We've got an order from an integrator who fits out field robots for one customer at a time. This one is for a planetary geology group with a desert cliff site. They want a tethered rover that splits in two. It drives to the edge as one four-wheeler, then one half goes down the face, vertical in places, 60 m and back up. The rest stays on top and holds it without anybody drilling anchors. We build one a year at most, and the integrator will keep bolting site kit onto the part that stays up.

It travels in a trailer 3.0 m long and 1.7 m wide inside, and the tail lift stops at 220 kg. Joined up, it should straddle or climb 250 mm rocks, go up 25 degree slopes and make 5 m a minute on the flat. It needs eight hours of mixed work on the 22 V, 8 Ah packs they already own. The half that goes down takes two of their spectrometer heads, 125 x 85 x 82.5 mm and up to 2.5 kg each, and puts them near the rock. The tether is theirs too: 4 mm, four thin wires inside, breaks at 4,450 N. The site is dry and very dusty. One stop button anywhere must stop all of it, also when it's split, and it has to hold itself on the face with no power.

Aim for 150,000 euros in parts and shop work. We have mills, lathes, a saw, a press brake, welding and printers, and the usual outside firms for castings, mouldings, spinning, gears, circuit boards, profile cutting, springs, heat treatment and finishing.

**Design reasoning**

**What hangs, and what holds it**

The load that rules everything is one half hanging free. Adding up the pieces, I get about 70 kg for the heavier half with both instruments at their limit, so 70 x 9.81 = 687 N in the tether, a factor of 6.5 on its 4,450 N.

The obvious layout is a four-wheeled carrier with a small rover on its deck. The carrier then needs a second axle of its own, and a bare axle with its body comes to about 45 kg. That is a fifth of the 220 kg limit for wheels that don't drive on the way. So each axle is itself a rover, docked to a centre module by an upright boom, and no wheel is carried as cargo.

The module has to become the anchor. Four powered legs would each need 300 mm of stroke and would have to stand the sideways pull. Instead I let the docks pitch. The pitch axis stands 430 mm above the wheel axis; when both booms lean 73 degrees the module drops 430 x (1 - cos 73) = 304 mm, and four blades, whose edges stand 300 mm up, touch the ground. By 79 degrees it has dropped 348 mm and the keel has landed. A 300 mm lever would only just touch at 90 degrees. With the blades 43 mm deep and 270 mm wide across the pull, two of them see 687 / (2 x 0.27 x 0.043), about 30 kPa. Whether the soil bears that needs a test.

**Three joints in each dock**

Roll of 20 degrees each way follows the ground: one wheel on a 250 mm rock, with the wheels 1,081 mm apart, tilts an axle 13.4 degrees. Yaw of 25 degrees each way lets the wheels steer. Both only need brakes, 33 and 200 N m through 18 to 150 teeth.

Pitch needs a motor. Lifting half the module and one dock takes 36 kg x 9.81 x 0.411 m = 145 N m, and I allow 45 more for the tall front boom: 190 N m at the start. A linear actuator on a 100 mm crank would also have to hold the traction load, which is worse: 200 N m on an axle is 476 N at the ground, times 0.85 m to the pitch axis, 405 N m, so 4 kN at best and more toward both ends of the swing. I take a size 32 strain wave set, 160 to 1, behind a 5 to 1 gear motor. It is rated at 178 N m and the motor reaches 372. Its brake slips at 0.6 x 5 x 160 = 480 N m, above the 405.

One size of crossed roller ring, 55 x 120 x 15, serves all three axes. The fork arms are 12 mm trusses cut from plate. The driven one is 7075-T6, and two 8 mm dowels 72 mm apart back up its screws: 480 / 0.072 = 6.7 kN each, 133 MPa in shear, when the pitch brake slips.

The boom carries a cone of 18 degrees half angle, which centres itself in the dock's funnel. Hooks would need the two halves lined up first. Two 12 mm pins find V-ended windows from 25 degrees off, and a spring-extended bolt locks the tip.

**One drive, eight times**

Wheels, booms and drums all turn endlessly, and wires and cooling air must pass along the axle. Eight hollow strain wave drives would do it at a price that I don't want in this budget. So a 120 W motor with planetary gearhead and brake sits 86 mm off the axis and drives an 18 to 120 tooth spur pass. The output runs on a thin 100 x 116 x 8 bearing round an open bore. The gearheads differ: 353 to 1 for wheels and booms, 126 to 1 for drums.

At a wheel's 240 N m peak the tooth force is 240 / 0.075 = 3.2 kN, which on 14 mm of face and module 1.25 gives about 590 MPa at the pinion's root. Aluminium is out; both gears are case-hardened 16MnCr5. A sprung PTFE seal behind an aramid felt ring keeps dust out.

A cast or moulded wheel would need tooling for four pieces. Mine has twelve laser-cut ribs of 3 mm 6061-T6, riveted to folded rim segments and a turned hub. The ribs stand 45 mm proud of the rim's corners as paddles.

**The tether's way**

Each drum holds 80 m. Five turns stay on, and boom, anchor and module use a few metres more, so a little over 70 m is left. On the full drum 687 N at 96 mm would ask 66 N m of a drive rated at 64. The front boom therefore carries a capstan: three half turns on the driven wheel at a friction of 0.1 cut the pull by 2.6, to about 270 N at the drum. A level winder lays the turns, and springs between drum and drive take up slack. That gear makes the front boom 285 mm taller than the rear one.

At the dock the tether takes four turns round two fixed drums, which leaves 687 / 12.3 = 56 N for the clamp. One wire pair carries 48 V and data, the other the stop loop. Slip rings serve drum and boom; wires cross the dock's joints in free loops.

**A frame that the integrator can drill into, or needn't**

A welded frame would be light, but needs a jig for one piece, and every change means drilling. I saw the frame from 20 mm slotted bar and join it with laser-cut plates, so site kit goes on with slot nuts. Panels, shells and trays are cut sheet, folded or rolled where needed; only the camera head's shell and two cable hoods are printed.

Each axle and the module get four packs, 704 Wh. The module draws about 73 W, 584 Wh in eight hours, so three packs would fall short.

Each axle is stacked on its centre tube first: drum, slip rings, boom, drives. Then come chassis, electronics, shell, instrument bay and wheel. Fuses and pack plugs pull out through a hatch. The module is bolted up, and then each end gets its dock and its unit.

**Check against the brief**

- Trailer: met, 2,640 mm long with the axles straight and 1,520 wide.
- 220 kg: met on paper. My budget is 172 kg, but the pieces add up to about 198; to be weighed. Site kit that stays on for the lift must come out of the 22 kg left, so the integrator has to give its mass.
- 250 mm rocks: met for clearance, 300 mm under blades and body tubes, and for roll. Climbing one is to be tested.
- 25 degrees: 200 kg asks 87 N m a wheel against 120 rated, and 100 under the shared limit below. The 13 left over cover a rolling drag of 7% of the load, which loose ground may exceed. Wheel torque met on firm ground; torque on loose ground, and grip, to be tested. The boom's gears must hold 174 N m standing still, under their peak of 240 but over their rated 120; the gearhead's maker must confirm that first.
- 5 m a minute: met, 14 degrees a second on a 420 mm radius is 6.2.
- 60 m, vertical: length met; hauling to be tested. The rear unit has no winder or capstan, so long descents belong to the front one.
- Holding without drilled anchors: missed on loose sand, to be tested on firm soil. Loose sand bears only some 3 x 16 x 0.043 = 2 kPa at the blades, so the 128 kg on top need a friction of 687 / 1,256 = 0.55, with nothing to spare. The seated module needs ballast, in bags filled on site and strapped on only while it sits, as the tail lift has just 22 kg to spare. A pull test must say how much, and the bags still need places clear of the leaning docks and the stop button.
- Eight hours: the module meets it on paper. An axle may average 88 W, and two wheels at their shared limit take 49 at the rims alone, so constant climbing won't last the day; to be tested.
- Instruments: they fit, and swung out their windows stand 420 - 277 - 93 = 50 mm off flat ground; the geologists must say whether the heads read from there. A 2.5 kg head on 100 mm links asks 2.5 N m of a 3 N m motor before friction; to be tested.
- Tether: a factor of 6.5 on a still load; jerks and bends to be tested. Edges are rounded to 12 mm, and the guide rollers are 24 mm across for the same radius. They reach 1.5 mm past their carriage on each side, so both boom cheeks have a recess 3 mm deep; without it they would touch the right one at the drum's last turn.
- One stop for all: laid out for it, to be tested. Every button, the radio stop and a cut tether open the same loop, and spring-applied brakes close. A drum's brake slips only at 336 N m, but its gearhead's peak of 150 sets the hold: 150 / 0.096 = 1.6 kN of tether, against 687 N.
- Dust: drives sealed, fans filtered, and a 10 mm foam mat behind each of the module's hand slots, which would otherwise stand open. The mats cost some cooling air; to be tested. The docks' yaw gears and roll sectors still run open and need covers.
- One a year: met, with no moulds or casting patterns.
- 150,000 euros: not costed; parts and shop hours must be priced before release. The shared drive, the shared bearing size, sawn bar and cut sheet serve it.

Two margins set the wheels' limit and the booms' gearhead. With 240 N m on an axle, the pitch brake would have to hold 486 and rely on gear friction for the last 6. The boom's gears, standing still, would carry those 240 N m where the drum's gearhead has a running peak of 150. If either gives way on a slope, the rover sags or runs off. So the controllers keep an axle's two wheels to 200 N m together, which is 200 / 0.42 x 0.85 = 405 at the pitch brake, and the booms have the wheels' slower gearhead with its 240 N m peak.

Not in the model yet:

- holding up release: ballast
- covers over the docks' yaw gears and roll sectors

design.py (build123d, millimetres) builds the pieces and their assembly, and ends with product, the parts list, where each made piece names the folder of its shop programs. Its other words: bodies: what moves as one, the first standing still; joins: how the copies of a body hold; joints: a tree, each at 0 in the pose drawn; stops: copies that meet at the end of a range; loops: pins that close a linkage; couples: gears, screws, belts and cables; rolls: how it runs on the floor; springs: their two ends; cables: drawn only; order: each copy with the way it comes from, and how far; show: about six seconds of the product at work; along: threaded on before the wire is fixed; digs: goes into the ground; yearly: how many are made in a year; spec: the ratings, loads, sizes and flows of such a product; drives: what moves each axis; tools: tool points with their payload; tolerances: datums, sizes and fits that matter, by piece. Part 1 of 6:

FILE: design.py
"""Two tethered two-wheeled rovers, docked by their booms to a centre module that can sit down and anchor itself."""

from collections import defaultdict
from functools import cache
from math import acos, atan, copysign, cos, degrees, hypot, pi, radians, sin, sqrt, tan

from build123d import *


# ---------------------------------------------------------------- main sizes
WHEELBASE, WHEEL_R, AXLE_W = 1800, 420, 1520
LEVER = 430  # wheel axis to dock pitch axis
STEERED = {"front": -7, "rear": 6}
YAW_LIMIT, ROLL_LIMIT, UNDOCKED = 25, 20, 400
SITTING = 73  # the pitch at which the anchor blades touch; by 79 they have sunk in and the keel lands
PITCH_RANGE = {"front": [-10, 80], "rear": [-5, 90]}  # further on, the tall front dock would meet the deck
TETHER_D, TETHER_BEND = 4, 12
CONE_Z = {"front": 580, "rear": 295}  # base of the boom cone above the wheel axis

# ---------------------------------------------------------------- fasteners and fits
PITCH = {3: 0.5, 4: 0.7, 5: 0.8, 6: 1, 8: 1.25}
CLEAR = {3: 3.4, 4: 4.5, 5: 5.5, 6: 6.6, 8: 9}
CAP_HEAD = {3: (5.5, 2.5), 4: (7, 3), 5: (8.5, 4), 6: (10, 5), 8: (13, 6)}  # ISO 4762: head, key
BUTTON_HEAD = {3: (5.7, 1.65, 2), 4: (7.6, 2.2, 2.5), 5: (9.5, 2.75, 3)}  # ISO 7380: head, height, key
COUNTERBORE = {4: 8, 5: 9.5, 6: 11}
RIVET_HOLE, CLINCH_HOLE, LARGE_CLINCH_HOLE, STANDOFF_HOLE, STANDOFF_H = 4.1, 5.4, 6.4, 4.2, 10
SNAP_BUSHES = {"Shell bush": (30, 27, 2, 34), "Deck bush": (30, 27, 2, 34), "Anchor bush": (20, 17, 3, 23), "Head bush": (12, 9, 3, 15)}  # hole, bore, panel, flange
PILOT_PLAY, SEAT_PLAY, RUN_PLAY, GLUE_GAP = 0.05, 0.02, 0.1, 0.1  # the three plays come off the shaft
PRESS, SEAL_PRESS, PIN_PRESS = 0.04, 0.08, 0.03  # interference in aluminium of a bearing, a seal and a dowel
DOWEL_PLAY = 0.1  # a dowel is tight in one piece only
CLAMP_GAP = 0.15  # what a clamping piece stands off its seat
PILOT = 2  # length of a centring spigot
LEAD = 0.5  # lead-in chamfer
END_WASHER = (5.3, 15, 1.2)  # ISO 7093
WELL = 8  # how far the output of a bought actuator reaches into its case

# ---------------------------------------------------------------- the drive of wheel, boom and drum; z = 0 is the housing's floor
MODULE, PRESSURE_ANGLE, BACKLASH = 1.25, 20, 0.06
PINION_TEETH, GEAR_TEETH, YAW_TEETH = 18, 120, 150
MOTOR_OFFSET = MODULE * (PINION_TEETH + GEAR_TEETH) / 2
HOUSING_D, HOUSING_T, HOUSING_RIM, GEAR_ROOM, AIR_BORE = 237.6, 8, 27, 225, 66
POCKET_D, POCKET_R, CORNER_POCKET_D, CORNER_POCKET_R, POCKET_DEEP, HUB_POCKET, HUB_WEB = 50, 79, 38, 91, 5.5, (148, 210), 3
SEAL_D, SEAL_LAND, SEAL_Z, SEAL_W, FELT_BORE = 228, 218, 19, 4, 216  # the felt is squeezed by a sixth
TUBE_D, TUBE_BORE, TUBE_SHOULDER, TUBE_CIRCLE = 100, 84, 105, 92
THIN_OD, THIN_W, THIN_Z = 116, 8, 9.5  # four-point bearing 100 x 116 x 8
GEAR_Z, GEAR_TOP, GEAR_LIP, GEAR_SEAT, SEAT_CORNER, HUB_CIRCLE = 3.5, 17.5, 112, 122, 0.8, 132
HUB_DISC, HUB_FLANGE, HUB_BACK, HUB_FACE, HUB_FACE_D = 19.5, 28, 29.5, 31.5, 156
PINION_HUB, PINION_Z, PINION_TOP, PINION_HUB_D, PINION_SET_Z = -4.5, 3, 18, 19, -1
GEARHEAD_D, GEARHEAD_PILOT, GEARHEAD_CIRCLE, MOTOR_SHAFT, SHAFT_FLATS = 52, 32, 40, 12, 10  # two flats drive the pinion, whose rim is 1.3 teeth deep
JOURNAL_BUSH = (SHAFT_FLATS, 12, 7, 18, 1)  # bore, outside, length, flange and its thickness
BRIDGE_X, BRIDGE_HALF, BRIDGE_SPAN, BRIDGE_SCREW_Y, BRIDGE_GRIP, BUSH_Z = (-9, 11), 37, 20, 28.5, 17.5, PINION_TOP + 0.3
BRIDGE_TOP = BUSH_Z + JOURNAL_BUSH[2]
TUBE_DOWEL, HUB_DOWEL = (4, 12), (6, 12)  # dowels and spring pins carry the torque, and the screws only clamp
SPRING_PIN_D, SPRING_PIN_L, SPRING_PIN_WALL, SPRING_PIN_CHAMFER, SPRING_PIN_SLOT = 5, 24, 1, 1, 0.6  # ISO 8752
INDEX_R, INDEX_ANGLE, INDEX_GAP, INDEX_MAGNET, SWITCH_D, SWITCH_L, SWITCH_NUT = 95, 68, 1.5, (6, 2), 8, 45, (13, 4)
WHEEL_GEARHEAD, DRUM_GEARHEAD, MOTOR_L, BRAKE_L, ENCODER_L = 92, 79, 88, 35, 20
FAN_W, FAN_T, FAN_HOLES = 70, 25, 61.5

# ---------------------------------------------------------------- body, along the axle from its middle
INNER_X, OUTER_X = 110, 604  # floors of the inner and outer housings
SHELL_D, SHELL_T, SHELL_X, CAMERA_X, HOOD_D, BAY_WIRE_X, BAY_WIRE_ANGLE = 240, 1, (INNER_X - 4, OUTER_X + 4), 135, 33, 525, 22
HATCH_X, HATCH_ARC, OPENING_X, OPENING_ARC, HATCH_SCREW_X, HATCH_SCREW_ANGLE = (154, 464), 86, (160, 456), 66, range(169, 450, 70), 38.5
CHASSIS_X = (INNER_X + OUTER_X) / 2
FUSE_SCREW_X, FUSE_OPENING, FUSE_HATCH, FUSE_ANGLE = (-65, 0, 65), 140, 160, 90  # over the power board, on the side toward the module
CHASSIS_HALF = (OUTER_X - INNER_X) / 2 - HOUSING_T
CHASSIS_IN, CHASSIS_T, SEAM_R, SEAM_X = 56, 2, 100, (-200, -70, 70, 200)
SHELF_R, SHELF_W, SHELF_L = 118.5, 18, 16.5  # the tabs that take the hatch's screws
BAY_SOCKETS = dict(zip(("controls", "aerial", "crank", "instrument"), [(x, y) for y in (-37, 37) for x in (44, 78)]))  # on the top rib, under the hatch
CHASSIS_OUT = CHASSIS_IN + CHASSIS_T
TAB_Y, TAB_W, TAB_Z = 40, 25, 66
TRAY_L, TRAY_W, TRAY_T, TRAY_WINDOW, TRAY_SCREWS, DEVICE_X, DEVICE_HOLES = 350, 104, 2, (300, 92), (165, 35), 102, 60
TRAY_SLOT_X, TRAY_SLOT_Y = (64, 144), (26, 44)  # the power board's leads pass these four slots
PC104, PC104_HOLES, BOARD_T = (95.9, 90.2), ((-42.9, -40), (-42.9, 40), (42.9, -36.2), (42.9, 37.5)), 1.6  # PC/104 outline and holes
POWER_BOARD = (124, 112)
PACK_PLUGS, MOTOR_PLUGS = [[(x, y) for y in (-24, -8, 8, 24)] for x in (-55, 55)]  # on the power board; the last motor plug feeds the thin branch
SMALL_PLUGS = dict(zip(("switch", "computer", "stop button", "radio stop", "stop loop", "tether", "charger", "fan", "second fan", "tether supply"),
                       [(x, y) for y in (-50, 50) for x in range(-36, 37, 18)])) | {"brakes": (54, -50), "second brakes": (54, 50)}
PACK, PACK_VOLTS, PACK_X, STRAP_W, STRAP_T, STRAP_Y = (165, 65, 45), 22, -112, 90, 1.5, 46
WIRE_WINDOW_X, CAMERA_W, CAMERA_EARS, LENS_TOP = -12, 27, 25, 58

# ---------------------------------------------------------------- wheel
RIBS, RIB_T, RIB_BEND, DOME_R = 12, 3, 7.5, 640
RIM_X, RIM_W, RIM_FLAT, RIM_T, RIM_LEG, RIM_RIVET_R, RIM_RIVET_X = 478, 125, 362, 1.5, 26, 353, (500, 582)
RIM_LIP, LIP_RIVET_R = 16, 352.5
SPOKE_T, SPOKE_Y, SPOKE_W, SPOKE_KNEES, SPOKE_RIVET_OFF = 2, 9.5, (34, 22), (130, 335), 20  # twelve flat spokes take the drive torque from hub to rim
PADDLE_IN, RIB_BACK = 340, 604
WHEEL_HUB_D, WHEEL_HUB_X, WHEEL_HUB_T = 250, 638, 4
FOOT_X = WHEEL_HUB_X + WHEEL_HUB_T
FOOT_R, FOOT_LEG, FOOT_RIVET_R, FOOT_RIVET_OFF = (80, 124), 17, (90, 114), 17
STAR_D, STAR_T, STAR_CORE, STAR_X = 50, 4, 12, (657, 745)
PERFORATION_D, PERFORATION_IN, PERFORATIONS, PERFORATION_START, PERFORATION_STEP = 24, 26, 7, 7, 4.5

# ---------------------------------------------------------------- instrument bay and four-bar
BAY_D, BAY_X, BAY_OUT, BAY_T, BAY_PAN_T, BAY_CORNER, BAY_BORE = 620, 480, 590, 1.2, 1, 30, 241
BAY_RING_D, BAY_RING_T, BAY_COLLAR, BAY_COLLAR_X, BAY_RING_CIRCLE = 280, 3, 246, 608, 264
WEB_R, WEB_RIVET_R, WEB_RIVET_OFF = (145, 275), (165, 255), 13
PORT_R, PORT_W, PORT_SCREW_Y, PANEL_SCREW_R, CHEEK_SCREW_R = (134, 296), 112, 68, (150, 275), (235, 275)
BUTTON_HOLE, SOCKET_HOLE = 22.3, 12.2
STOP_AT, SWITCH_AT, CHARGE_AT, PUCK_AT = (215, 0), (160, -25), (160, 28), (265, 0)  # on the control panel
HEAD, HEAD_X, HEAD_R = (125, 85, 82.5), 481, 214.5  # instrument head: size, front face, middle
LINK_L, LINK_T, LINK_W, LINK_Y, LINK_LEAN, LINK_SWING = 100, 4, 10, 45.5, 22, 112
ROCKER_AT, CRANK_AT = (492, -280), (518, -263)
CHEEK_Y, CHEEK_T, CHEEK_ANGLE, CHEEK_Z, PIN_D, PIN_L, HORN_HOLES, EAR = 50, 4, (60, 30), (-291, -226), 5, 5, 6, 21

# ---------------------------------------------------------------- drum, springs and slip rings
DRUM_X, DRUM_D, DRUM_CORE, DRUM_FLANGE, DRUM_SEATS, WOUND_D, LEAD_R = (-41.5, 50), 210, 130, 5, (-32.5, 40.5), 196, 61.5
LONG_SPACER, SHIM_T, SLIP_W, SLIP_D, SLIP_CIRCLE, SLIP_X = 21.5, 0.5, 15, 150, 166, -55.5
TUBE_END = INNER_X + PILOT - CLAMP_GAP  # the shims come 1 thick, and are peeled until each housing stands so far off the tube's end: its screws then clamp the stack of rings
BOLLARD_WAIST, BOLLARD_HEAD, BOLLARD_Z, BOLLARD_FLOOR, BOLLARD_POCKET, BOLLARD_BORE = (14, 3), (20, 1.5), -18, 59.5, 24, 107  # sunk in the core, it holds the eye that is spliced in the tether's braid
RUN_OUT_D, RUN_OUT_R, RUN_OUT_X, RUN_OUT_ANGLE, WIRE_HOLE_D, WIRE_HOLE_ANGLE = 10, 20, 21, 25, 3, 83  # the groove in which the tether leaves the pocket, and the hole for its wires
TUBE_WAIST, LEAD_GROOVE, SLIP_KEYWAY = 92, (10, 4.5), (5, 2.5)  # width and depth
SPRING_PLATE_T, SPRING_PLATE_BORE, SPRING_GAP, SPRING_SCREW_R, WIND_UP = 6, 126, 1, 72, 4
SPRINGS, SPRING_R, SPRING_D, SPRING_WIRE, SPRING_L, SPRING_FREE, SPRING_COILS = 12, 90, 12.5, 1.8, 30, 30.2, 7  # they start to wind up at 30 N of tether
BOOM_BEARING = (152.4, 171.45, 9.525)  # thin section, 6 x 6.75 x 0.375 inch
BOOM_SEAT = round(BOOM_BEARING[1] - PRESS, 2)

# ---------------------------------------------------------------- boom
BOOM_IN, BOOM_T, BOOM_HALF, BOOM_R, TOP_T = 69.5, 10, 86, 104, 10
BOOM_OUT = BOOM_IN + BOOM_T
COVER_W, COVER_T, COVER_CHAMFER, COVER_SCREW_IN = 220, 1.5, 20, 20
COVERS = {"Lower cover": (182, 370), "Upper cover": (371, 580), "Drum hood": (122, 286)}
TOP_SCREW_Y = (-70, -45, 45, 70)
CONE_D, CONE_ANGLE, CONE_H, CONE_WALL, CONE_CIRCLE, CONE_PILOT = 150, 18, 160, 5, 130, 120
KEY_Z, KEY_R, KEY_D, KEY_L = 110, 17, 12, 35  # two radial pins take the steering torque; they pass the funnel's mouth with the boom 4 degrees out of line
NOTCH_HALF, NOTCH_PLAY, NOTCH_Z, NOTCH_COLLAR = 29, 0.2, (22, 84), 104  # a window in each side of the funnel ends in a V, which catches its pin from 25 degrees off and turns the unbraked receptacle to it
RELIEF, RELIEF_Z = 1, (18, 121)  # between its two seating lands the funnel stands back, so that the tether spans the windows and bears only on lip and neck
BOOM_D, BOOM_WALL, BOOM_SOCKET, BOOM_END, TIP_END, LOCK_Z, LOCK_GROOVE = 32, 3, 120, 285, 325, 300, 10
ROLLER_D, ROLLER_Z, ROLLER_Y, ROD_D = 36, 128, (-66, -24), 10
WINDER_Y, WINDER_Z, GUIDE_Z, WINDER_X, WINDER_LEAD = -71, 162, 194, 4, 2
IDLER_BEARING = (25, 52, 15)  # 6205: two in the idler, and one between capstan and strut
WINDER_SEAT, IDLER_SEAT = 19 - PRESS / 2, IDLER_BEARING[1] - PRESS / 2  # for bearings 626 and 6205
CARRIAGE, GUIDE_ROLLER_X, GUIDE_ROLLER_Z, GUIDE_ROLLER_L = (50, 24), 14.5, 179, 25
GUIDE_ROLLER_D, GUIDE_RECESS, FAIRLEAD, FAIRLEAD_Y, FAIRLEAD_Z = 2 * TETHER_BEND, (20, 3), (12, 20), -78, 278
CAPSTAN_MOTOR, CRANK_MOTOR_L, WINDER_MOTOR_L, BALL_NUT = (80, 50), 70, 70, (16, 30)
GUIDE_PIN_D, GUIDE_PIN_M, GUIDE_PIN_THREAD, GUIDE_PIN_HEAD = 8, 6, 11, (13, 5.5, 4)  # ISO 7379 shoulder screw; its head, height and key
NUT_SCREW_M, NUT_SCREW_L, DOG, DOG_HOLE = 4, 6, (2.5, 1.25), (2.6, 1.2)  # ISO 4028 set screw, whose dog point keys the ball nut to the carriage
CAPSTAN_D, CAPSTAN_W, CAPSTAN_Y, CAPSTAN_Z, CAPSTAN_X, CAPSTAN_CIRCLE, ACTUATOR_CIRCLE = 100, 26, -25, (340, 470), 16.5, 44, 66
CAPSTAN_GROOVES = [CAPSTAN_X - 4 - 6 * k for k in range(4)]
CAPSTAN_PILOT, IDLER_Z, IDLER_SHOULDER, IDLER_END, IDLER_CORNER = 28, CAPSTAN_W - 2 * IDLER_BEARING[2], 32, 20, 0.8
STRUT_GAP, STRUT_EYES, STRUT_WEB, LARGE_WASHER = 2, (64, 40), 24, (8.4, 24, 2)  # six strands pull the two wheels together, and a strut props their free ends apart; washer ISO 7093
STRUT_FOOT, STRUT_TOP = CAPSTAN_W + STRUT_GAP, CAPSTAN_W + STRUT_GAP + IDLER_BEARING[2]

# ---------------------------------------------------------------- dock; heights from the base of the boom cone
CROSS_BORE, CROSS_OD, CROSS_W, CROSS_IN, CROSS_OUT, CROSS_SINK, CROSS_RELIEF, CROSS_BOSS = 55, 120, 15, 65, 105, 1.5, 92, 76  # crossed roller ring
MOUTH_Z, MOUTH_TOP, MOUTH_D, FUNNEL_WALL, SHROUD_T, SHROUD_Z = 4, 20, 176, 4, 1, 6
YAW_GEAR_Z, YAW_GEAR_T, YAW_RING_Z, YAW_PLATE_T, YAW_PLATE_L = 192, 12, 206, 12, 160
YAW_PLATE_Z = YAW_RING_Z + CROSS_W - CROSS_SINK
YAW_OFFSET = MODULE * (PINION_TEETH + YAW_TEETH) / 2
YAW_PINION_Z, YAW_STOP_ANGLE = 209, 60
STOP_R, STOP_D, STOP_L, STOP_FOOT, STOP_SPIGOT, STOP_SLOT = 72, 12, 27, (23, 14.5), (16, 3), 14  # the posts that end yaw and roll
DOCK_FOOT_Z, DOCK_TUBE_D, DOCK_TUBE_BORE, DOCK_TUBE_TOP, DOCK_FLATS, CHANNEL_SCREW_Z = 235, 52, 33, 330, 48, (284, 318)
DOCK_FLARE_Z, SEATED_Z, SEATED_SINK = 290, 320, 6.8  # the bore opens out below the lock, so that the boom may come and go 4 degrees out of line
CHANNEL_T, CHANNEL_Y, CHANNEL_Z, CHANNEL_HOLE, CHANNEL_PITCH = 3, 30, (246, 542), 20, 46
ANCHOR_D, ANCHOR_CORE, ANCHOR_Z, ANCHOR_PEG_R, SIDE_HOLE_OFF = 92, 76, (390, 530), 30, 24
ANCHOR_Y = {"front": -80, "rear": -20}  # the tall dock's drums stand back, to clear the deck when it lies down
YAW_BRAKE, YAW_ENCODER, ROLL_BRAKE, LOCK_STROKE = (70, 72), (58, 52), (70, 62), 5
CLAMP, CLAMP_GROOVE = (48, 20, 8), 3.2  # squeezes the tail of the tether by a fifth
BRACKET_IN, BRACKET_T, BRACKET_R, BRACKET_SCREW_Y = 150, 10, 50, (-66, -22, 22, 66)
BRACKET_OUT = BRACKET_IN + BRACKET_T
ARM_IN, ARM_T, ARM_H = 177, 12, 130
ARM_OUT = ARM_IN + ARM_T
ARM_HOLE_D, ARM_HOLE_Z = 4, (-53, -30, 30, 53)  # a row of spare holes across each arm's root
TRUSS_START, TRUSS_PITCH, TRUSS_BAYS, TRUSS_CHORD, TRUSS_BAR, ARM_SLOT_Y = 92, 82, 4, 18, 8, 448
TIE_Y, TIE_ROOM = [TRUSS_START + bay * TRUSS_PITCH for bay in (3.5, 1.5)], 6.4  # cable ties on the arms
ARM_SCREW_Z, ARM_DOWEL_Z, ARM_DOWEL = (-54, -18, 18, 54), (-36, 36), (8, 24)  # the screws' friction alone holds what the pitch brake does
WAVE_OD, WAVE_W, WAVE_CIRCLE, WAVE_DROP, WAVE_BOSS, WAVE_OUT, WAVE_BORE, WAVE_HUB, WAVE_SHAFT, WAVE_RATIO = 110, 14, 100, 23.8, 6.8, 40, 26, 6.2, 14, 160  # size 32 cup set
PITCH_RING_X = ARM_IN + CROSS_SINK - CROSS_W
FLEX_X = 181
SPLINE_X = FLEX_X + WAVE_DROP
BARREL_D, CUP_ROOM, CAP_T, CAP_WALL, PITCH_MOTOR = 118, 84, 16, 6, (68, 95)
PIVOT_BEARING = (20, 47, 14)  # 6204
PIVOT_D, PIVOT_SPIGOT, PIVOT_X, PIVOT_CIRCLE, ENCODER_X, ENCODER_D, ENCODER_H, ENCODER_CIRCLE, ENCODER_SHAFT, ENCODER_PILOT = 110, 60, 205, 80, 295, 66, 32, 58, 10, 64

# ---------------------------------------------------------------- centre module
BAR, SLOT_W, SLOT_LIP, SLOT_DEEP, BAR_CORE = 20, 5, 1.8, 6.5, 4.2  # slotted bar 20 x 20, groove 5
DECK_L, DECK_W, DECK_T, TOP_Z, KEEL_Z, SPINE_Z, FLOOR_Z = 740, 600, 2, 955, 361, 775, 545
STRUT_X, STRUT_Z = 50, TOP_Z - BAR  # two struts and the spine carry the docks' moment through the module
DECK_Z, SIDE_X, END_Y, MAST_RAIL_Y = TOP_Z + BAR / 2, DECK_W / 2 - BAR / 2, DECK_L / 2 - BAR / 2, 45
LEAN, PROW, SHOULDER_Y, APEX_Y, SILL_L, KEEL_L = 16, 23, 119, 242, 268, 512
PANEL_T, GUSSET_T, PANEL_Z, DOOR_Z, PANEL_TOP = 2, 3, 538, 535, 943
SHOVEL_T, SHOVEL_ANGLE, SHOVEL_BLADE, SHOVEL_SCREWS = 4, 40, 56, (-111, 0, 111)
FOOT_PLATE_T, PROW_SCREWS, KEEL_SCREWS, SILL_SCREWS = 8, (92, 130), (170, 215), (50, 95)  # from each rail's middle; a blade's twist goes by through screws into thick plates under the frame
MOUNT_W, MOUNT_T, MOUNT_Z, MOUNT_SCREW_X, GUSSET_SCREW_Z = 240, 12, 762, (-100, -50, 50, 100), (785, 925)
MOUNT_Y = WHEELBASE / 2 - DECK_L / 2 - MOUNT_T  # from the pitch axis
ROLL_SPACER_T, BACK_T = 4, 15
ROLL_RING_Y = MOUNT_Y + CROSS_SINK - CROSS_W
BACK_Y = ROLL_RING_Y - ROLL_SPACER_T - BACK_T
SECTOR_T, SECTOR_TEETH, SECTOR_SCREW_R, SECTOR_SCREW_ANGLE, ROLL_PINION_Z = 12, 23, 76, 18, 13.5  # the roll brake's gear
HAND_SLOT, HAND_SLOT_Z, FILTER_MAT = (90, 36), 662, (110, 56, 10)
KNOB, KNOB_Y, KNOB_Z = (16, 9.5, 8, 3.5), 116, 556  # knurled nut DIN 466 M4: head, height, collar, and the head's height
CATCH_Z, CATCH_H, CATCH_IN, CATCH_D, STRIKE_T = 725, 48, 28, 16, 5
HINGE_W, HINGE_T, HINGE_BARREL, HINGE_SPLIT, HINGE_PITCH, HINGE_Y = 50, 6, 13, 6, 30, 170  # torque hinge 50 x 50
VENT_X, VENT_Z, VENT_HOLE, VENT_RIVETS = 185, 655, 78, 72
HOOD_RIB_X, HOOD_RIB_W = 8, 3
HOOD_Y, HOOD_SCREW_X, DECK_STOP, DECK_SWITCH, DECK_CHARGE, AERIALS = 150, 30, (170, 95), (230, 95), (230, -95), ((-150, 0), (90, -100))
MODULE_STACK, MODULE_BOARD, MODULE_RADIO, MODULE_SUPPLY, MODULE_DRIVERS, MODULE_PACK = (-175, 0), (180, 0), (-175, -105), (175, 105), ((0, -205), (0, 205)), (57, 86)
CONTROLLER, INERTIAL_UNIT, RADIO, SOCKET_X, STACK_H, PLUG_H = (72, 44, 18), (70, 50, 24), (72, 56, 16), 24, 65.6, 12

# ---------------------------------------------------------------- mast
MAST_D, MAST_WALL, MAST_TOP, MAST_FOOT_D, MAST_FOOT_T, MAST_SOCKET, MAST_SCREW_X = 45, 2.5, 1325, 130, 6, 40, 25
MAST_CAP_T, PAN_W, PAN_H, PAN_HOLES, PAN_BORE, HORN_T, HORN_CIRCLE = 5, 56, 36, 22, 12, 4, 24
YOKE_BUSH = (14, 17, 1)  # hole, flange and its thickness
PAN_Z = MAST_TOP + MAST_CAP_T
YOKE_Z = PAN_Z + PAN_H + HORN_T
YOKE_T, YOKE_BEND, YOKE_X, TILT_Z, TILT_D, TILT_L, TILT_CIRCLE = 5, 7.5, 30, 1410, 50, 52, 42
BAR_HEAD, BAR_HEAD_Z, BAR_HEAD_T, BAR_HEAD_WALL, STEREO_BASE, LENS_H, BAR_HEAD_SCREWS = (350, 80, 70), 1443, 3, 2.5, 250, 25, (165, 28)


# ================================================================ features
UP, DOWN = (Align.CENTER, Align.CENTER, Align.MIN), (Align.CENTER, Align.CENTER, Align.MAX)
FLIP = Rot(180, 0, 0)
QUADRANTS = [(sx, sy) for sx in (1, -1) for sy in (1, -1)]


def frame(origin, z, x):
    return Location(Plane(origin=origin, x_dir=x, z_dir=z))


def ring(count, circle, z=0, start=0):
    return [Rot(0, 0, start + 360 * k / count) * Pos(circle / 2, 0, z) for k in range(count)]


def radial(count, d, z, start=0):
    return [p * Rot(0, 90, 0) for p in ring(count, d, z, start)]


def grid(xs, ys, z=0):
    return [Pos(x, y, z) for x in xs for y in ys]


def both(v):
    return (-v, v)


def under(places):
    return [p * FLIP for p in places]


def lift(places, h):
    return [p * Pos(0, 0, h) for p in places]


def on(base, places):
    return [base * p for p in places]


def polar(r, angle):
    return (r * cos(radians(angle)), r * sin(radians(angle)))


def drill(places, d, depth):
    """Plain holes, from each place along its -z."""
    with Locations(*places):
        Cylinder(d / 2, depth, align=DOWN, mode=Mode.SUBTRACT)


def tap(places, d, depth):
    """Blind threads: the tap drill goes three pitches deeper and ends in its point."""
    core, deep = d - PITCH[d], depth + 3 * PITCH[d]
    hole = Solid.revolve(turned((0, 1), (d, 1), (d, -depth), (core, -depth), (core, -deep), (0, -deep - 0.3 * core)).face(), 360, Axis.Z)
    add([p * hole for p in places], mode=Mode.SUBTRACT)


def bore(place, d, depth, lead=LEAD):
    """A fitting bore or seat with a lead-in chamfer."""
    hole = Solid.revolve(turned((0, 0), (d + 2 * lead, 0), (d, -lead), (d, -depth), (0, -depth)).face(), 360, Axis.Z)
    add(place * hole, mode=Mode.SUBTRACT)


def counterbore(places, d, depth):
    drill(places, CLEAR[d], depth)
    drill(places, COUNTERBORE[d], d + 0.4)


def turned(*points):
    """Half section about z through (diameter, z), with a chamfer as third figure or a radius as fourth."""
    corners, line = [Vector(p[0] / 2, p[1]) for p in points], []
    for k, (p, c) in enumerate(zip(points, corners)):
        line += [c + (corners[n % len(corners)] - c).normalized() * p[2] for n in (k - 1, k + 1)] if len(p) > 2 and p[2] else [c]
    with BuildSketch(Plane.XZ) as section:
        Polygon(*line, align=None)
        for p, c in zip(points, corners):
            if len(p) > 3:
                fillet(section.vertices().sort_by_distance(c)[0], p[3])
    return section.sketch


def sleeve(inside, d, z0, z1, edge=0.3):
    return turned((inside, z0, edge), (d, z0, edge), (d, z1, edge), (inside, z1, edge))


def outline(*points):
    """Polygon through (x, y), with a corner radius as third figure."""
    with BuildSketch() as shape:
        Polygon(*[p[:2] for p in points], align=None)
        for p in points:
            if len(p) > 2 and p[2]:
                fillet(shape.vertices().sort_by_distance((p[0], p[1], 0))[0], p[2])
    return shape.sketch


def oblong(x0, x1, y0, y1, r=0):
    return outline((x0, y0, r), (x1, y0, r), (x1, y1, r), (x0, y1, r))


def arc_slot(r, middle, swing, width, pin):
    """The slot in which a pin swings so far each way."""
    half = swing - degrees((width - pin) / 2 / r)
    with BuildSketch() as slot:
        SlotArc(Edge.make_three_point_arc(*[polar(r, middle + a) for a in (-half, 0, half)]), width)
    return slot.sketch


def plate(shape, t, plane=Plane.XY, mode=Mode.ADD):
    extrude(plane * shape, amount=t, dir=plane.z_dir, mode=mode)


def window(shape, t, plane=Plane.XY):
    plate(shape, t, plane, Mode.SUBTRACT)


def setback(angle, t, r=None):
    """From the outside corner of a bend to where its radius begins; the inside radius is one thickness, or r."""
    return (t + (r or t)) * tan(radians(abs(angle)) / 2)


def hinge_of(plane, a, b, angle, t, r):
    a, b = plane.from_local_coords(a), plane.from_local_coords(b)
    return Axis(a + plane.z_dir * (t + r if angle > 0 else -r), (a - b) if angle > 0 else (b - a))


def leg(plane, a, b, angle, t, r):
    """Plane of the leg that is folded at the edge a-b of a sheet lying left of it; y runs out along the leg, + folds up."""
    start, end, axis = plane.from_local_coords(a), plane.from_local_coords(b), hinge_of(plane, a, b, angle, t, r)
    spin = Axis((0, 0, 0), axis.direction)
    middle = axis.position + ((start + end) / 2 - axis.position).rotate(spin, abs(angle))
    return Plane(origin=middle, x_dir=(start - end).normalized(), z_dir=plane.z_dir.rotate(spin, abs(angle)))


def flange(plane, a, b, angle, t, shape, corner=3, r=None):
    """A bend at the edge a-b and its leg: a length, or a sketch in the leg's plane."""
    start, end, up = plane.from_local_coords(a), plane.from_local_coords(b), plane.z_dir * t
    add(Solid.revolve(Face(Wire.make_polygon([start, end, end + up, start + up])), abs(angle), hinge_of(plane, a, b, angle, t, r or t)))
    half, face = (end - start).length / 2, leg(plane, a, b, angle, t, r or t)
    plate(shape if isinstance(shape, Sketch) else outline((-half, 0), (half, 0), (half, shape, corner), (-half, shape, corner)), t, face)
    return face


@cache
def involute_teeth(count):
    """Spur gear outline with a tooth on +x."""
    pitch = MODULE * count / 2
    base, tip, root = pitch * cos(radians(PRESSURE_ANGLE)), pitch + MODULE, pitch - 1.25 * MODULE
    involute = lambda r: tan(acos(base / r)) - acos(base / r)
    half = lambda r: degrees((pi * MODULE / 2 - BACKLASH) / 2 / pitch + involute(pitch) - involute(max(r, base)))
    foot, step, edges = max(base, root), 360 / count, []
    for k in range(count):
        at = lambda r, side: polar(r, k * step + side * half(r))
        for side in (-1, 1):
            edges.append(Edge.make_three_point_arc(at(foot, side), at(pitch, side), at(tip, side)))
            if foot > root:
                edges.append(Edge.make_line(at(root, side), at(foot, side)))
        edges.append(Edge.make_three_point_arc(at(tip, -1), polar(tip, k * step), at(tip, 1)))
        edges.append(Edge.make_three_point_arc(at(root, 1), polar(root, (k + 0.5) * step), polar(root, (k + 1) * step - half(root))))
    return Face(Wire(edges))


# ================================================================ hole patterns, each with +z toward the screw's head
MOTOR_HOLES = ring(4, GEARHEAD_CIRCLE, 0, 45)
TUBE_HOLES = ring(8, TUBE_CIRCLE, 0, 22.5)
GEAR_HOLES = under(ring(6, HUB_CIRCLE, GEAR_Z))
GEAR_PINS, TUBE_DOWELS, HUB_DOWELS = ring(2, HUB_CIRCLE, 0, 15), ring(2, TUBE_CIRCLE, 0, 90), ring(4, CROSS_IN)
OUTPUT_HOLES = ring(6, HUB_CIRCLE, 0, 30)
BRIDGE_HOLES, INDEX_AT = grid([sum(BRIDGE_X) / 2], both(BRIDGE_SCREW_Y)), Pos(*polar(INDEX_R, INDEX_ANGLE))
TAB_HOLES = [Rot(0, 0, 90 * k) * Pos(TAB_Z, y, -HOUSING_T) * FLIP for k in range(4) for y in both(TAB_Y)]
FAN_SCREWS = ring(2, FAN_HOLES * sqrt(2), 0, 45)
SHELL_HOLES = radial(6, SHELL_D, 0, 30)
HATCH_HOLES = [hole for angle in both(HATCH_SCREW_ANGLE) for z in HATCH_SCREW_X for hole in radial(1, SHELL_D, z, angle)]
FUSE_HOLES = [hole for angle in both(HATCH_SCREW_ANGLE) for x in FUSE_SCREW_X for hole in radial(1, SHELL_D, CHASSIS_X + x, angle)]
TRAY_HOLES = grid(both(TRAY_SCREWS[0]), both(TRAY_SCREWS[1]))
STACK_HOLES = [Pos(*p) for p in PC104_HOLES]
DEVICE_SCREWS = grid(both(DEVICE_HOLES / 2), [0])
STRAP_HOLES = grid([0], both(STRAP_Y))
CAMERA_HOLES = grid([0], both(CAMERA_EARS))
WEB_PLACES = [Rot(0, 0, 45 + 90 * k) for k in range(4)]
WEB_HOLES = grid(WEB_RIVET_R, [WEB_RIVET_OFF])
BAY_RING_HOLES = ring(6, BAY_RING_CIRCLE)
PANEL_HOLES = grid(PANEL_SCREW_R, both(PORT_SCREW_Y))
HEAD_HOLES = grid([HEAD_R - 55, HEAD_R + 55], both(36.5))
SPRING_SCREWS = ring(4, 2 * SPRING_SCREW_R, 0, 22.5)
SLIP_HOLES = ring(3, SLIP_CIRCLE, 0, 60)
CONE_HOLES = ring(6, CONE_CIRCLE, 0, 30)
INNER_RING_HOLES, OUTER_RING_HOLES = ring(8, CROSS_IN, 0, 22.5), ring(8, CROSS_OUT, 0, 22.5)
SPLINE_HOLES, FLEX_HOLES = ring(12, WAVE_CIRCLE), ring(8, WAVE_OUT)
PIVOT_HOLES, ENCODER_HOLES = ring(4, PIVOT_CIRCLE, 0, 45), ring(2, ENCODER_CIRCLE)
EAR_HOLES, CRANK_HOLES, HORN_SCREWS = grid(both(EAR), [0]), grid(both(HORN_HOLES), [0]), ring(4, HORN_CIRCLE, 0, 45)
CAPSTAN_HOLES, ACTUATOR_HOLES = ring(4, CAPSTAN_CIRCLE), ring(4, ACTUATOR_CIRCLE, 0, 45)
MAST_HOLES, PAN_SCREWS, TILT_HOLES = grid(both(MAST_SCREW_X), both(MAST_RAIL_Y)), grid(both(PAN_HOLES), both(PAN_HOLES)), ring(4, TILT_CIRCLE, 0, 45)


# ================================================================ drive
def make_drive_housing():
    with BuildPart() as housing:
        revolve(turned((AIR_BORE, -HOUSING_T, LEAD), (HOUSING_D, -HOUSING_T, 1), (HOUSING_D, HOUSING_RIM, 1), (SEAL_D - SEAL_PRESS, HOUSING_RIM, LEAD), (SEAL_D - SEAL_PRESS, SEAL_Z),
                       (GEAR_ROOM, SEAL_Z), (GEAR_ROOM, 0), (TUBE_D, 0, 0.3), (TUBE_D, -PILOT), (AIR_BORE, -PILOT)), Axis.Z)
        drill([Pos(MOTOR_OFFSET, 0)], GEARHEAD_PILOT, HOUSING_T)
        drill(on(Pos(MOTOR_OFFSET, 0), MOTOR_HOLES), CLEAR[5], HOUSING_T)
        drill(TUBE_HOLES, CLEAR[4], HOUSING_T)
        drill(TUBE_DOWELS, TUBE_DOWEL[0] + DOWEL_PLAY, HOUSING_T)
        drill(on(Pos(MOTOR_OFFSET, 0), BRIDGE_HOLES), 6, HOUSING_T)
        drill([INDEX_AT], SWITCH_D, HOUSING_T)
        drill(ring(4, 2 * POCKET_R)[1:], POCKET_D, POCKET_DEEP)
        drill(ring(4, 2 * CORNER_POCKET_R, 0, 45), CORNER_POCKET_D, POCKET_DEEP)
        drill(TAB_HOLES + under(lift(FAN_SCREWS, -HOUSING_T)), 4, HOUSING_T)
        tap(on(Pos(0, 0, -HOUSING_T / 2), lift(SHELL_HOLES, (HOUSING_D - SHELL_D) / 2)), 4, 9.5)
    return housing.part


def make_output_hub():
    """The bearing is pressed in, and the gear's lip nips its ring against the shoulder."""
    with BuildPart() as hub:
        spigot, boss, lip, seat, face = GEAR_SEAT - PILOT_PLAY, 144, HOUSING_D - 2, THIN_OD - PRESS, GEAR_TOP + CLAMP_GAP
        revolve(turned((seat, THIN_Z + 0.3, LEAD), (spigot, THIN_Z + 0.3, LEAD), (spigot, face), (boss, face), (boss, HUB_DISC), (SEAL_LAND, HUB_DISC, 1),
                       (SEAL_LAND, HUB_FLANGE), (lip, HUB_FLANGE), (lip, HUB_BACK), (HUB_FACE_D - PILOT_PLAY, HUB_BACK), (HUB_FACE_D - PILOT_PLAY, HUB_FACE, 0.3),
                       (GEAR_LIP, HUB_FACE, LEAD), (GEAR_LIP, THIN_Z + THIN_W), (seat, THIN_Z + THIN_W)), Axis.Z)
        revolve(sleeve(*HUB_POCKET, GEAR_TOP, HUB_BACK - HUB_WEB, 0), Axis.Z, mode=Mode.SUBTRACT)
        drill(GEAR_HOLES, 4, HUB_FACE)
        drill(lift(OUTPUT_HOLES, HUB_FACE), 5, HUB_FACE)
        drill(lift(GEAR_PINS, HUB_FACE), SPRING_PIN_D, HUB_FACE)
        drill([INDEX_AT * Pos(0, 0, HUB_BACK - HUB_WEB) * FLIP], INDEX_MAGNET[0] + 2 * GLUE_GAP, INDEX_MAGNET[1])
    return hub.part


def make_gear():
    with BuildPart() as gear:
        plate(involute_teeth(GEAR_TEETH), GEAR_TOP - GEAR_Z, Plane.XY.offset(GEAR_Z))
        drill([Pos(0, 0, GEAR_TOP)], GEAR_LIP, GEAR_TOP)
        bore(Pos(0, 0, GEAR_TOP), GEAR_SEAT, GEAR_TOP - THIN_Z)
        fillet([e for e in gear.edges().filter_by(GeomType.CIRCLE) if abs(e.radius - GEAR_SEAT / 2) < 0.01 and abs(e.center().Z - THIN_Z) < 0.01], SEAT_CORNER)
        counterbore(GEAR_HOLES, 4, GEAR_TOP)
        drill(lift(GEAR_PINS, GEAR_TOP), SPRING_PIN_D, GEAR_TOP)
    return gear.part


PINION_SET = Rot(0, 0, 180) * Pos(PINION_HUB_D / 2, 0, PINION_SET_Z) * Rot(0, 90, 0)


def flatted(d, flats):
    with BuildSketch() as section:
        Circle(d / 2)
        Rectangle(flats, d + 2, mode=Mode.INTERSECT)
    return section.sketch


def make_pinion():
    with BuildPart() as pinion:
        plate(involute_teeth(PINION_TEETH), PINION_TOP - PINION_Z, Plane.XY.offset(PINION_Z))
        revolve(turned((0, PINION_HUB), (PINION_HUB_D, PINION_HUB, LEAD), (PINION_HUB_D, PINION_Z), (0, PINION_Z)), Axis.Z)
        window(flatted(MOTOR_SHAFT, SHAFT_FLATS), PINION_TOP - PINION_HUB, Plane.XY.offset(PINION_HUB))
        drill([PINION_SET], 3, PINION_HUB_D / 2)
    return pinion.part


def pinion_bridge(foot):
    """Carries the outer end of a pinion's shaft; it finds its place on the journal before its screws are drawn tight."""
    low, half, span = BUSH_Z + JOURNAL_BUSH[4], BRIDGE_HALF, BRIDGE_SPAN
    with BuildPart() as bridge:
        plate(outline((-half, foot), (-span, foot), (-span, low, 3), (span, low, 3), (span, foot), (half, foot), (half, BRIDGE_TOP), (-half, BRIDGE_TOP)),
              BRIDGE_X[1] - BRIDGE_X[0], Plane.YZ.offset(BRIDGE_X[0]))
        bore(Pos(0, 0, low) * FLIP, JOURNAL_BUSH[1], BRIDGE_TOP - low)
        drill(lift(BRIDGE_HOLES, BRIDGE_TOP), CLEAR[6], BRIDGE_TOP - foot)
        drill(lift(BRIDGE_HOLES, BRIDGE_TOP), COUNTERBORE[6], BRIDGE_TOP - foot - BRIDGE_GRIP)
    return bridge.part


BRIDGE_FOOT = {"Pinion bridge": 0, "Yaw bridge": YAW_PINION_Z - YAW_PLATE_Z}


def make_pinion_bridge():
    return pinion_bridge(BRIDGE_FOOT["Pinion bridge"])


def make_yaw_bridge():
    return pinion_bridge(BRIDGE_FOOT["Yaw bridge"])


def make_spindle():
    with BuildPart() as spindle:
        pilot, seat, foot, top = TUBE_D - RUN_PLAY, TUBE_D - SEAT_PLAY, CLAMP_GAP - PILOT, THIN_Z + THIN_W
        revolve(turned((TUBE_BORE, foot, LEAD), (pilot, foot, LEAD), (pilot, 1), (seat, 2), (seat, top), (TUBE_SHOULDER, top), (TUBE_SHOULDER, top + 4, LEAD), (TUBE_BORE, top + 4, LEAD)), Axis.Z)
        tap(under(lift(TUBE_HOLES, foot)), 4, 11)
    return spindle.part


def spacer(length):
    with BuildPart() as part:
        revolve(sleeve(TUBE_D + 0.2, TUBE_SHOULDER, 0, length), Axis.Z)
    return part.part


def make_short_spacer():
    return spacer(THIN_Z)


def make_long_spacer():
    return spacer(LONG_SPACER)


# ================================================================ wheel; z runs along the axle
RIB_PLANE = Plane(origin=(0, RIB_T / 2, 0), x_dir=(1, 0, 0), z_dir=(0, -1, 0))
FOOT_HOLES = grid(FOOT_RIVET_R, [FOOT_RIVET_OFF], FOOT_X + RIB_T)
RIM_HOLES = [frame((RIM_RIVET_R, RIB_T / 2 + RIM_T, z), (0, 1, 0), (1, 0, 0)) for z in RIM_RIVET_X]
RIB_PLACES = [Rot(0, 0, 360 * k / RIBS) for k in range(RIBS)]
SPOKE_RIVET = Pos((LIP_RIVET_R - SPOKE_RIVET_OFF * sin(pi / RIBS)) / cos(pi / RIBS), SPOKE_RIVET_OFF, RIM_X + RIM_W + SPOKE_T)


def make_wheel_rib():
    centre, heel, tongue = AXLE_W / 2 - DOME_R, FOOT_X + setback(90, RIB_T, RIB_BEND), 7
    dome = lambda r: (r, centre + sqrt(DOME_R ** 2 - r ** 2))
    with BuildSketch() as blade:
        with BuildLine():
            Polyline(dome(STAR_CORE), (STAR_CORE, STAR_X[1]), (tongue, STAR_X[1]), (tongue, STAR_X[0]), (STAR_CORE, STAR_X[0]), (STAR_CORE, heel), (FOOT_R[1] + 8, heel),
                     (FOOT_R[1] + 18, RIB_BACK), (PADDLE_IN, RIB_BACK), (PADDLE_IN, RIM_X), (WHEEL_R, RIM_X), dome(WHEEL_R))
            ThreePointArc(dome(WHEEL_R), dome(WHEEL_R / 2), dome(STAR_CORE))
        make_face()
        for corner, r in (((WHEEL_R, RIM_X), 20), (dome(WHEEL_R), 30), ((PADDLE_IN, RIB_BACK), 10), ((PADDLE_IN, RIM_X), 3), ((FOOT_R[1] + 18, RIB_BACK), 10)):
            fillet(blade.vertices().sort_by_distance(corner)[0], r)
        with Locations((0, centre)):
            with PolarLocations(DOME_R - PERFORATION_IN, PERFORATIONS, 90 - PERFORATION_START, -PERFORATIONS * PERFORATION_STEP):
                Circle(PERFORATION_D / 2, mode=Mode.SUBTRACT)
        add(outline((158, 620, 8), (305, 620, 8), (158, 697, 8)), mode=Mode.SUBTRACT)
        add(outline((34, 668, 8), (140, 668, 8), (140, 696, 8), (34, 713, 8)), mode=Mode.SUBTRACT)
    with BuildPart() as rib:
        plate(blade.sketch, RIB_T, RIB_PLANE)
        flange(RIB_PLANE, (FOOT_R[0], heel), (FOOT_R[1], heel), -90, RIB_T, FOOT_LEG, r=RIB_BEND)
        drill(FOOT_HOLES, RIVET_HOLE, RIB_T)
        drill(RIM_HOLES, RIVET_HOLE, RIB_T + RIM_T)
    return rib.part


def make_rim_segment():
    """A shallow tray: its lips carry a stone's push to the ribs."""
    half, back = 180 / RIBS, setback(90, RIM_T)
    edge = RIM_FLAT * tan(radians(half)) - RIB_T / 2 / cos(radians(half)) - setback(90 + half, RIM_T)
    tread, low, high = Plane(origin=(RIM_FLAT - RIM_T, 0, 0), x_dir=(0, 1, 0), z_dir=(1, 0, 0)), RIM_X + back, RIM_X + RIM_W - back
    lip = outline((-edge, 0), (edge, 0), (edge - 4, RIM_LIP - back, 3), (4 - edge, RIM_LIP - back, 3))
    with BuildPart() as segment:
        plate(oblong(-edge, edge, low, high), RIM_T, tread)
        flange(tread, (edge, low), (edge, high), -90 - half, RIM_T, RIM_LEG)
        flange(tread, (-edge, high), (-edge, low), -90 - half, RIM_T, RIM_LEG)
        flange(tread, (-edge, low), (edge, low), -90, RIM_T, lip)
        flange(tread, (edge, high), (-edge, high), -90, RIM_T, lip)
        drill(on(Rot(0, 0, -half), RIM_HOLES) + on(Rot(0, 0, half), lift(RIM_HOLES, -RIB_T - RIM_T)), RIVET_HOLE, RIM_T)
        drill([Rot(0, 0, -half) * SPOKE_RIVET], RIVET_HOLE, SPOKE_T + RIM_T)
    return segment.part


def make_wheel_spoke():
    """From the top of a rib's foot down to the rim's outer lip."""
    (wide, narrow), (knee, ankle), drop = SPOKE_W, SPOKE_KNEES, FOOT_X + RIB_T - RIM_X - RIM_W
    angle = degrees(atan(drop / (ankle - knee)))
    foot, inside, outside = Plane.XY.offset(FOOT_X + RIB_T), setback(angle, 0, SPOKE_T), setback(angle, SPOKE_T)
    slope, taper = hypot(ankle - knee, drop) - inside - outside, narrow - wide / 2
    with BuildPart() as spoke:
        plate(outline((FOOT_R[0] + 2, SPOKE_Y, 3), (knee - inside, SPOKE_Y), (knee - inside, SPOKE_Y + wide), (FOOT_R[0] + 2, SPOKE_Y + wide, 12)), SPOKE_T, foot)
        blade = flange(foot, (knee - inside, SPOKE_Y), (knee - inside, SPOKE_Y + wide), -angle, SPOKE_T, outline((-wide / 2, 0), (wide / 2, 0), (wide / 2, slope), (-taper, slope)))
        flange(blade, (wide / 2, slope), (-taper, slope), angle, SPOKE_T, SPOKE_RIVET.position.X + 7 - ankle - outside, corner=9)
        drill(lift(FOOT_HOLES, SPOKE_T) + [SPOKE_RIVET], RIVET_HOLE, SPOKE_T)
    return spoke.part


HUB_TURN = -15  # the wheel's screws lie between its ribs
WHEEL_SCREWS = on(Rot(0, 0, HUB_TURN), lift(OUTPUT_HOLES, FOOT_X))


def make_wheel_hub():
    seat, spigot, boss, hollow = OUTER_X + HUB_FACE, GEAR_LIP - PILOT_PLAY, 150, TUBE_SHOULDER
    with BuildPart() as hub:
        revolve(turned((hollow, seat - PILOT, LEAD), (spigot, seat - PILOT, LEAD), (spigot, seat), (boss, seat), (boss, WHEEL_HUB_X), (WHEEL_HUB_D, WHEEL_HUB_X, LEAD),
                       (WHEEL_HUB_D, FOOT_X, LEAD), (hollow, FOOT_X, LEAD)), Axis.Z)
        drill(WHEEL_SCREWS, CLEAR[5], FOOT_X - seat)
        drill([p * h for p in RIB_PLACES for h in FOOT_HOLES], RIVET_HOLE, RIB_T + WHEEL_HUB_T)
    return hub.part


def make_nose_star():
    with BuildSketch() as star:
        Circle(STAR_D / 2)
        Circle(CLEAR[8] / 2, mode=Mode.SUBTRACT)
        with PolarLocations(STAR_CORE - 0.3 + STAR_D / 2, RIBS):
            Rectangle(STAR_D, RIB_T + 0.3, mode=Mode.SUBTRACT)
    with BuildPart() as part:
        plate(star.sketch, STAR_T)
    return part.part


# ================================================================ chassis and shell; x runs along the axle
WEB_PLANE = Plane.XY.offset(CHASSIS_IN)
SEAM_HOLES = [Rot(-45, 0, 0) * frame((x, -CHASSIS_T, SEAM_R), (0, -1, 0), (1, 0, 0)) for x in SEAM_X]
CAMERA_AT = Pos(CAMERA_X - CHASSIS_X, 0, CHASSIS_OUT)
PACK_AT = Pos(PACK_X, 0, CHASSIS_OUT)
SHELF_HOLES, FUSE_SHELF_HOLES = [on(Pos(-CHASSIS_X, 0) * frame((0, 0, 0), (1, 0, 0), (0, 0, 1)), lift(holes, SHELF_R - SHELL_D / 2)) for holes in (HATCH_HOLES, FUSE_HOLES)]
BAY_SOCKET_AT = {lead: Pos(*point, CHASSIS_OUT) for lead, point in BAY_SOCKETS.items()}

def chassis_rib(windows, nuts, sockets=(), shelves=()):
    end, edge, fold = CHASSIS_HALF - setback(90, CHASSIS_T), CHASSIS_IN - setback(45, CHASSIS_T), 135 - HATCH_SCREW_ANGLE
    reach = SHELF_R / sin(radians(fold)) - setback(fold, CHASSIS_T) - CHASSIS_IN * sqrt(2) - setback(45, CHASSIS_T)
    with BuildPart() as rib:
        plate(oblong(-end, end, -edge, edge), CHASSIS_T, WEB_PLANE)
        for s in (1, -1):
            seam = flange(WEB_PLANE, (s * end, s * edge), (-s * end, s * edge), 45, CHASSIS_T, reach)
            for x in shelves:
                flange(seam, (s * x + SHELF_W / 2, reach), (s * x - SHELF_W / 2, reach), fold, CHASSIS_T, SHELF_L)
            for y in both(TAB_Y):
                flange(WEB_PLANE, (s * end, y - s * TAB_W / 2), (s * end, y + s * TAB_W / 2), 90, CHASSIS_T, 15)
            drill(on(Rot(0, 0, 90 - 90 * s), SEAM_HOLES), RIVET_HOLE, CHASSIS_T)
            drill([frame((s * (CHASSIS_HALF - CHASSIS_T), y, TAB_Z), (-s, 0, 0), (0, 1, 0)) for y in both(TAB_Y)], CLEAR[4], CHASSIS_T)
        for shape in windows:
            window(shape, CHASSIS_T, WEB_PLANE)
        drill(nuts, CLINCH_HOLE, CHASSIS_T)
        if sockets:
            drill(sockets, SOCKET_HOLE, CHASSIS_T)
    return rib.part


def make_side_rib():
    (length, width), wire = TRAY_WINDOW, TRAY_L / 2 + 24
    return chassis_rib([oblong(-length / 2, length / 2, -width / 2, width / 2, 2), *[oblong(x - 15, x + 15, -28, 28, 6) for x in both(wire)]],
                       lift(TRAY_HOLES, CHASSIS_OUT) + FUSE_SHELF_HOLES, shelves=FUSE_SCREW_X)


def make_battery_rib():
    camera, side = CAMERA_X - CHASSIS_X, CAMERA_W / 2 + 1
    windows = [oblong(camera - 25, camera + side, -side, side, 1), oblong(WIRE_WINDOW_X - 14, WIRE_WINDOW_X + 38, -36, 36, 6), oblong(40, 115, -23, 23, 10), oblong(130, 215, -32, 32, 10),
               oblong(PACK_X - 60, PACK_X + 60, -20, 20, 10)]
    return chassis_rib(windows, on(PACK_AT, STRAP_HOLES) + on(CAMERA_AT, CAMERA_HOLES) + SHELF_HOLES, BAY_SOCKET_AT.values(), [x - CHASSIS_X for x in HATCH_SCREW_X])


def make_avionics_tray():
    with BuildPart() as tray:
        plate(oblong(-TRAY_L / 2, TRAY_L / 2, -TRAY_W / 2, TRAY_W / 2, 6), TRAY_T, Plane.XY.offset(-TRAY_T))
        drill(TRAY_HOLES, CLEAR[4], TRAY_T)
        drill(STACK_HOLES, STANDOFF_HOLE, TRAY_T)
        drill([Pos(x, 0) * p for x in (0, *both(DEVICE_X)) for p in DEVICE_SCREWS], CLEAR[3], TRAY_T)
        drill([Pos()], 50, TRAY_T)
        for sx, sy in QUADRANTS:
            window(oblong(*sorted(sx * x for x in TRAY_SLOT_X), *sorted(sy * y for y in TRAY_SLOT_Y), 6), TRAY_T, Plane.XY.offset(-TRAY_T))
    return tray.part


def make_battery_strap():
    back = setback(90, STRAP_T)
    edge, top, half = PACK[1] / 2 + 0.5 + STRAP_T - back, Plane.XY.offset(PACK[2]), STRAP_W / 2
    end = PACK[0] / 2 + 0.2 + STRAP_T - back
    with BuildPart() as strap:
        plate(oblong(-half, half, -edge, edge), STRAP_T, top)
        plate(oblong(-end, end, -15, 15), STRAP_T, top)
        for s in (1, -1):
            flange(top, (s * end, -s * 15), (s * end, s * 15), -90, STRAP_T, 15)
            drop = PACK[2] + STRAP_T - 2 * back
            side = flange(top, (s * half, s * edge), (-s * half, s * edge), -90, STRAP_T, drop, corner=0)
            flange(side, (half, drop), (-half, drop), 90, STRAP_T, 17)
        drill(lift(STRAP_HOLES, STRAP_T), CLEAR[4], STRAP_T)
    return strap.part


def make_power_board():
    with BuildPart() as board:
        plate(oblong(*both(POWER_BOARD[0] / 2), *both(POWER_BOARD[1] / 2)), BOARD_T)
        drill(lift(STACK_HOLES, BOARD_T), 3.2, BOARD_T)
    return board.part


SHELL_WIRE = radial(1, SHELL_D, BAY_WIRE_X, -BAY_WIRE_ANGLE)[0]  # behind the bay's upper panel
FUSE_SIDE = Rot(0, 0, FUSE_ANGLE)
FUSE_OPENING_X, FUSE_HATCH_X = [[CHASSIS_X + x for x in both(length / 2)] for length in (FUSE_OPENING, FUSE_HATCH)]


def stave(inside, d, span, arc, mode=Mode.ADD, middle=0):
    """So many degrees of a tube's wall, about +x or that angle from it."""
    revolve(Rot(0, 0, middle - arc / 2) * sleeve(inside, d, *span, 0), Axis.Z, arc, mode=mode)


def make_body_shell(fuses=False):
    """z runs along the axle, +x is up; the welded seam lies underneath."""
    with BuildPart() as shell:
        revolve(sleeve(SHELL_D - 2 * SHELL_T, SHELL_D, *SHELL_X, 0), Axis.Z)
        for z in (INNER_X + HOUSING_T / 2, OUTER_X - HOUSING_T / 2):
            drill(on(Pos(0, 0, z), SHELL_HOLES), CLEAR[4], 5)
        drill(radial(1, SHELL_D, CAMERA_X), HOOD_D + 1, 8)
        drill([SHELL_WIRE], SNAP_BUSHES["Shell bush"][0], 8)
        stave(SHELL_D - 10, SHELL_D + 10, OPENING_X, OPENING_ARC, Mode.SUBTRACT)
        drill(HATCH_HOLES, CLEAR[4], 5)
        if fuses:
            stave(SHELL_D - 10, SHELL_D + 10, FUSE_OPENING_X, OPENING_ARC, Mode.SUBTRACT, FUSE_ANGLE)
            drill(on(FUSE_SIDE, FUSE_HOLES), CLEAR[4], 5)
    return shell.part


def make_left_shell():
    return make_body_shell(fuses=True)


def shell_hatch(span, holes):
    with BuildPart() as hatch:
        stave(SHELL_D, SHELL_D + 2 * SHELL_T, span, HATCH_ARC)
        drill(lift(holes, SHELL_T), CLEAR[4], 5)
    return hatch.part


def make_body_hatch():
    """Over the upper pack and the bay's plugs."""
    return shell_hatch(HATCH_X, HATCH_HOLES)


def make_fuse_hatch():
    """Over the power board, whose fuses and plugs all pull straight out through the opening."""
    return shell_hatch(FUSE_HATCH_X, FUSE_HOLES)


# ================================================================ instrument bay; z runs along the axle, +x is up
def make_bay_pan():
    with BuildSketch(Plane.XZ) as section:
        r, t = BAY_D / 2, BAY_PAN_T
        add(outline((BAY_BORE / 2, BAY_OUT), (r, BAY_OUT, BAY_CORNER), (r, BAY_X), (r - t, BAY_X), (r - t, BAY_OUT - t, BAY_CORNER - t), (BAY_BORE / 2, BAY_OUT - t)))
    with BuildPart() as pan:
        revolve(section.sketch, Axis.Z)
        drill(lift(BAY_RING_HOLES + [p * h for p in WEB_PLACES for h in WEB_HOLES], BAY_OUT), RIVET_HOLE, BAY_PAN_T)
    return pan.part


def make_bay_ring():
    inside, top = SHELL_D + 0.6, BAY_OUT + BAY_RING_T
    with BuildPart() as collar:
        revolve(turned((inside, BAY_OUT, 1), (BAY_RING_D, BAY_OUT), (BAY_RING_D, top, LEAD), (BAY_COLLAR, top), (BAY_COLLAR, BAY_COLLAR_X, LEAD), (inside, BAY_COLLAR_X, LEAD)), Axis.Z)
        drill(lift(BAY_RING_HOLES, top), RIVET_HOLE, BAY_RING_T)
        drill(on(Pos(0, 0, OUTER_X - HOUSING_T / 2), lift(SHELL_HOLES, (BAY_COLLAR - SHELL_D) / 2)), CLEAR[4], 5)
    return collar.part


def make_bay_web():
    back = setback(90, BAY_T)
    low, high, web = BAY_X + BAY_T + back, BAY_OUT - BAY_PAN_T - back, Plane.XZ.offset(-BAY_T / 2)
    with BuildPart() as part:
        plate(oblong(*WEB_R, low, high), BAY_T, web)
        window(oblong(WEB_R[0] + 20, WEB_R[1] - 20, low + 20, high - 20, 15), BAY_T, web)
        flange(web, (WEB_R[0], low), (WEB_R[1], low), -90, BAY_T, 19)
        flange(web, (WEB_R[1], high), (WEB_R[0], high), -90, BAY_T, 19)
        drill(lift(WEB_HOLES, BAY_OUT), RIVET_HOLE, 2 * BAY_T)
        drill(under(lift(WEB_HOLES, BAY_X)), CLINCH_HOLE, 2 * BAY_T)
    return part.part


PORTS = (Rot(0, 0, 0), Rot(0, 0, 180))  # access on top, instruments below


def make_bay_face():
    top = BAY_X + BAY_T
    with BuildPart() as face:
        revolve(turned((BAY_BORE, BAY_X), (BAY_D - 2 * BAY_PAN_T - 1, BAY_X), (BAY_D - 2 * BAY_PAN_T - 1, top), (BAY_BORE, top)), Axis.Z)
        window(Rot(0, 0, -BAY_WIRE_ANGLE) * oblong(0, SHELL_D / 2 + 3, -18, 18, 1), BAY_T, Plane.XY.offset(BAY_X))  # passes the shell's cable bush
        for port in PORTS:
            window(port * oblong(*PORT_R, -PORT_W / 2, PORT_W / 2, 5), BAY_T, Plane.XY.offset(BAY_X))
            drill(on(port, lift(PANEL_HOLES, top)), CLINCH_HOLE, BAY_T)
        drill(on(PORTS[1], grid(CHEEK_SCREW_R[:1], both(PORT_SCREW_Y), top)), CLINCH_HOLE, BAY_T)
        drill(lift([p * h for p in WEB_PLACES for h in WEB_HOLES], top), CLEAR[4], BAY_T)
    return face.part
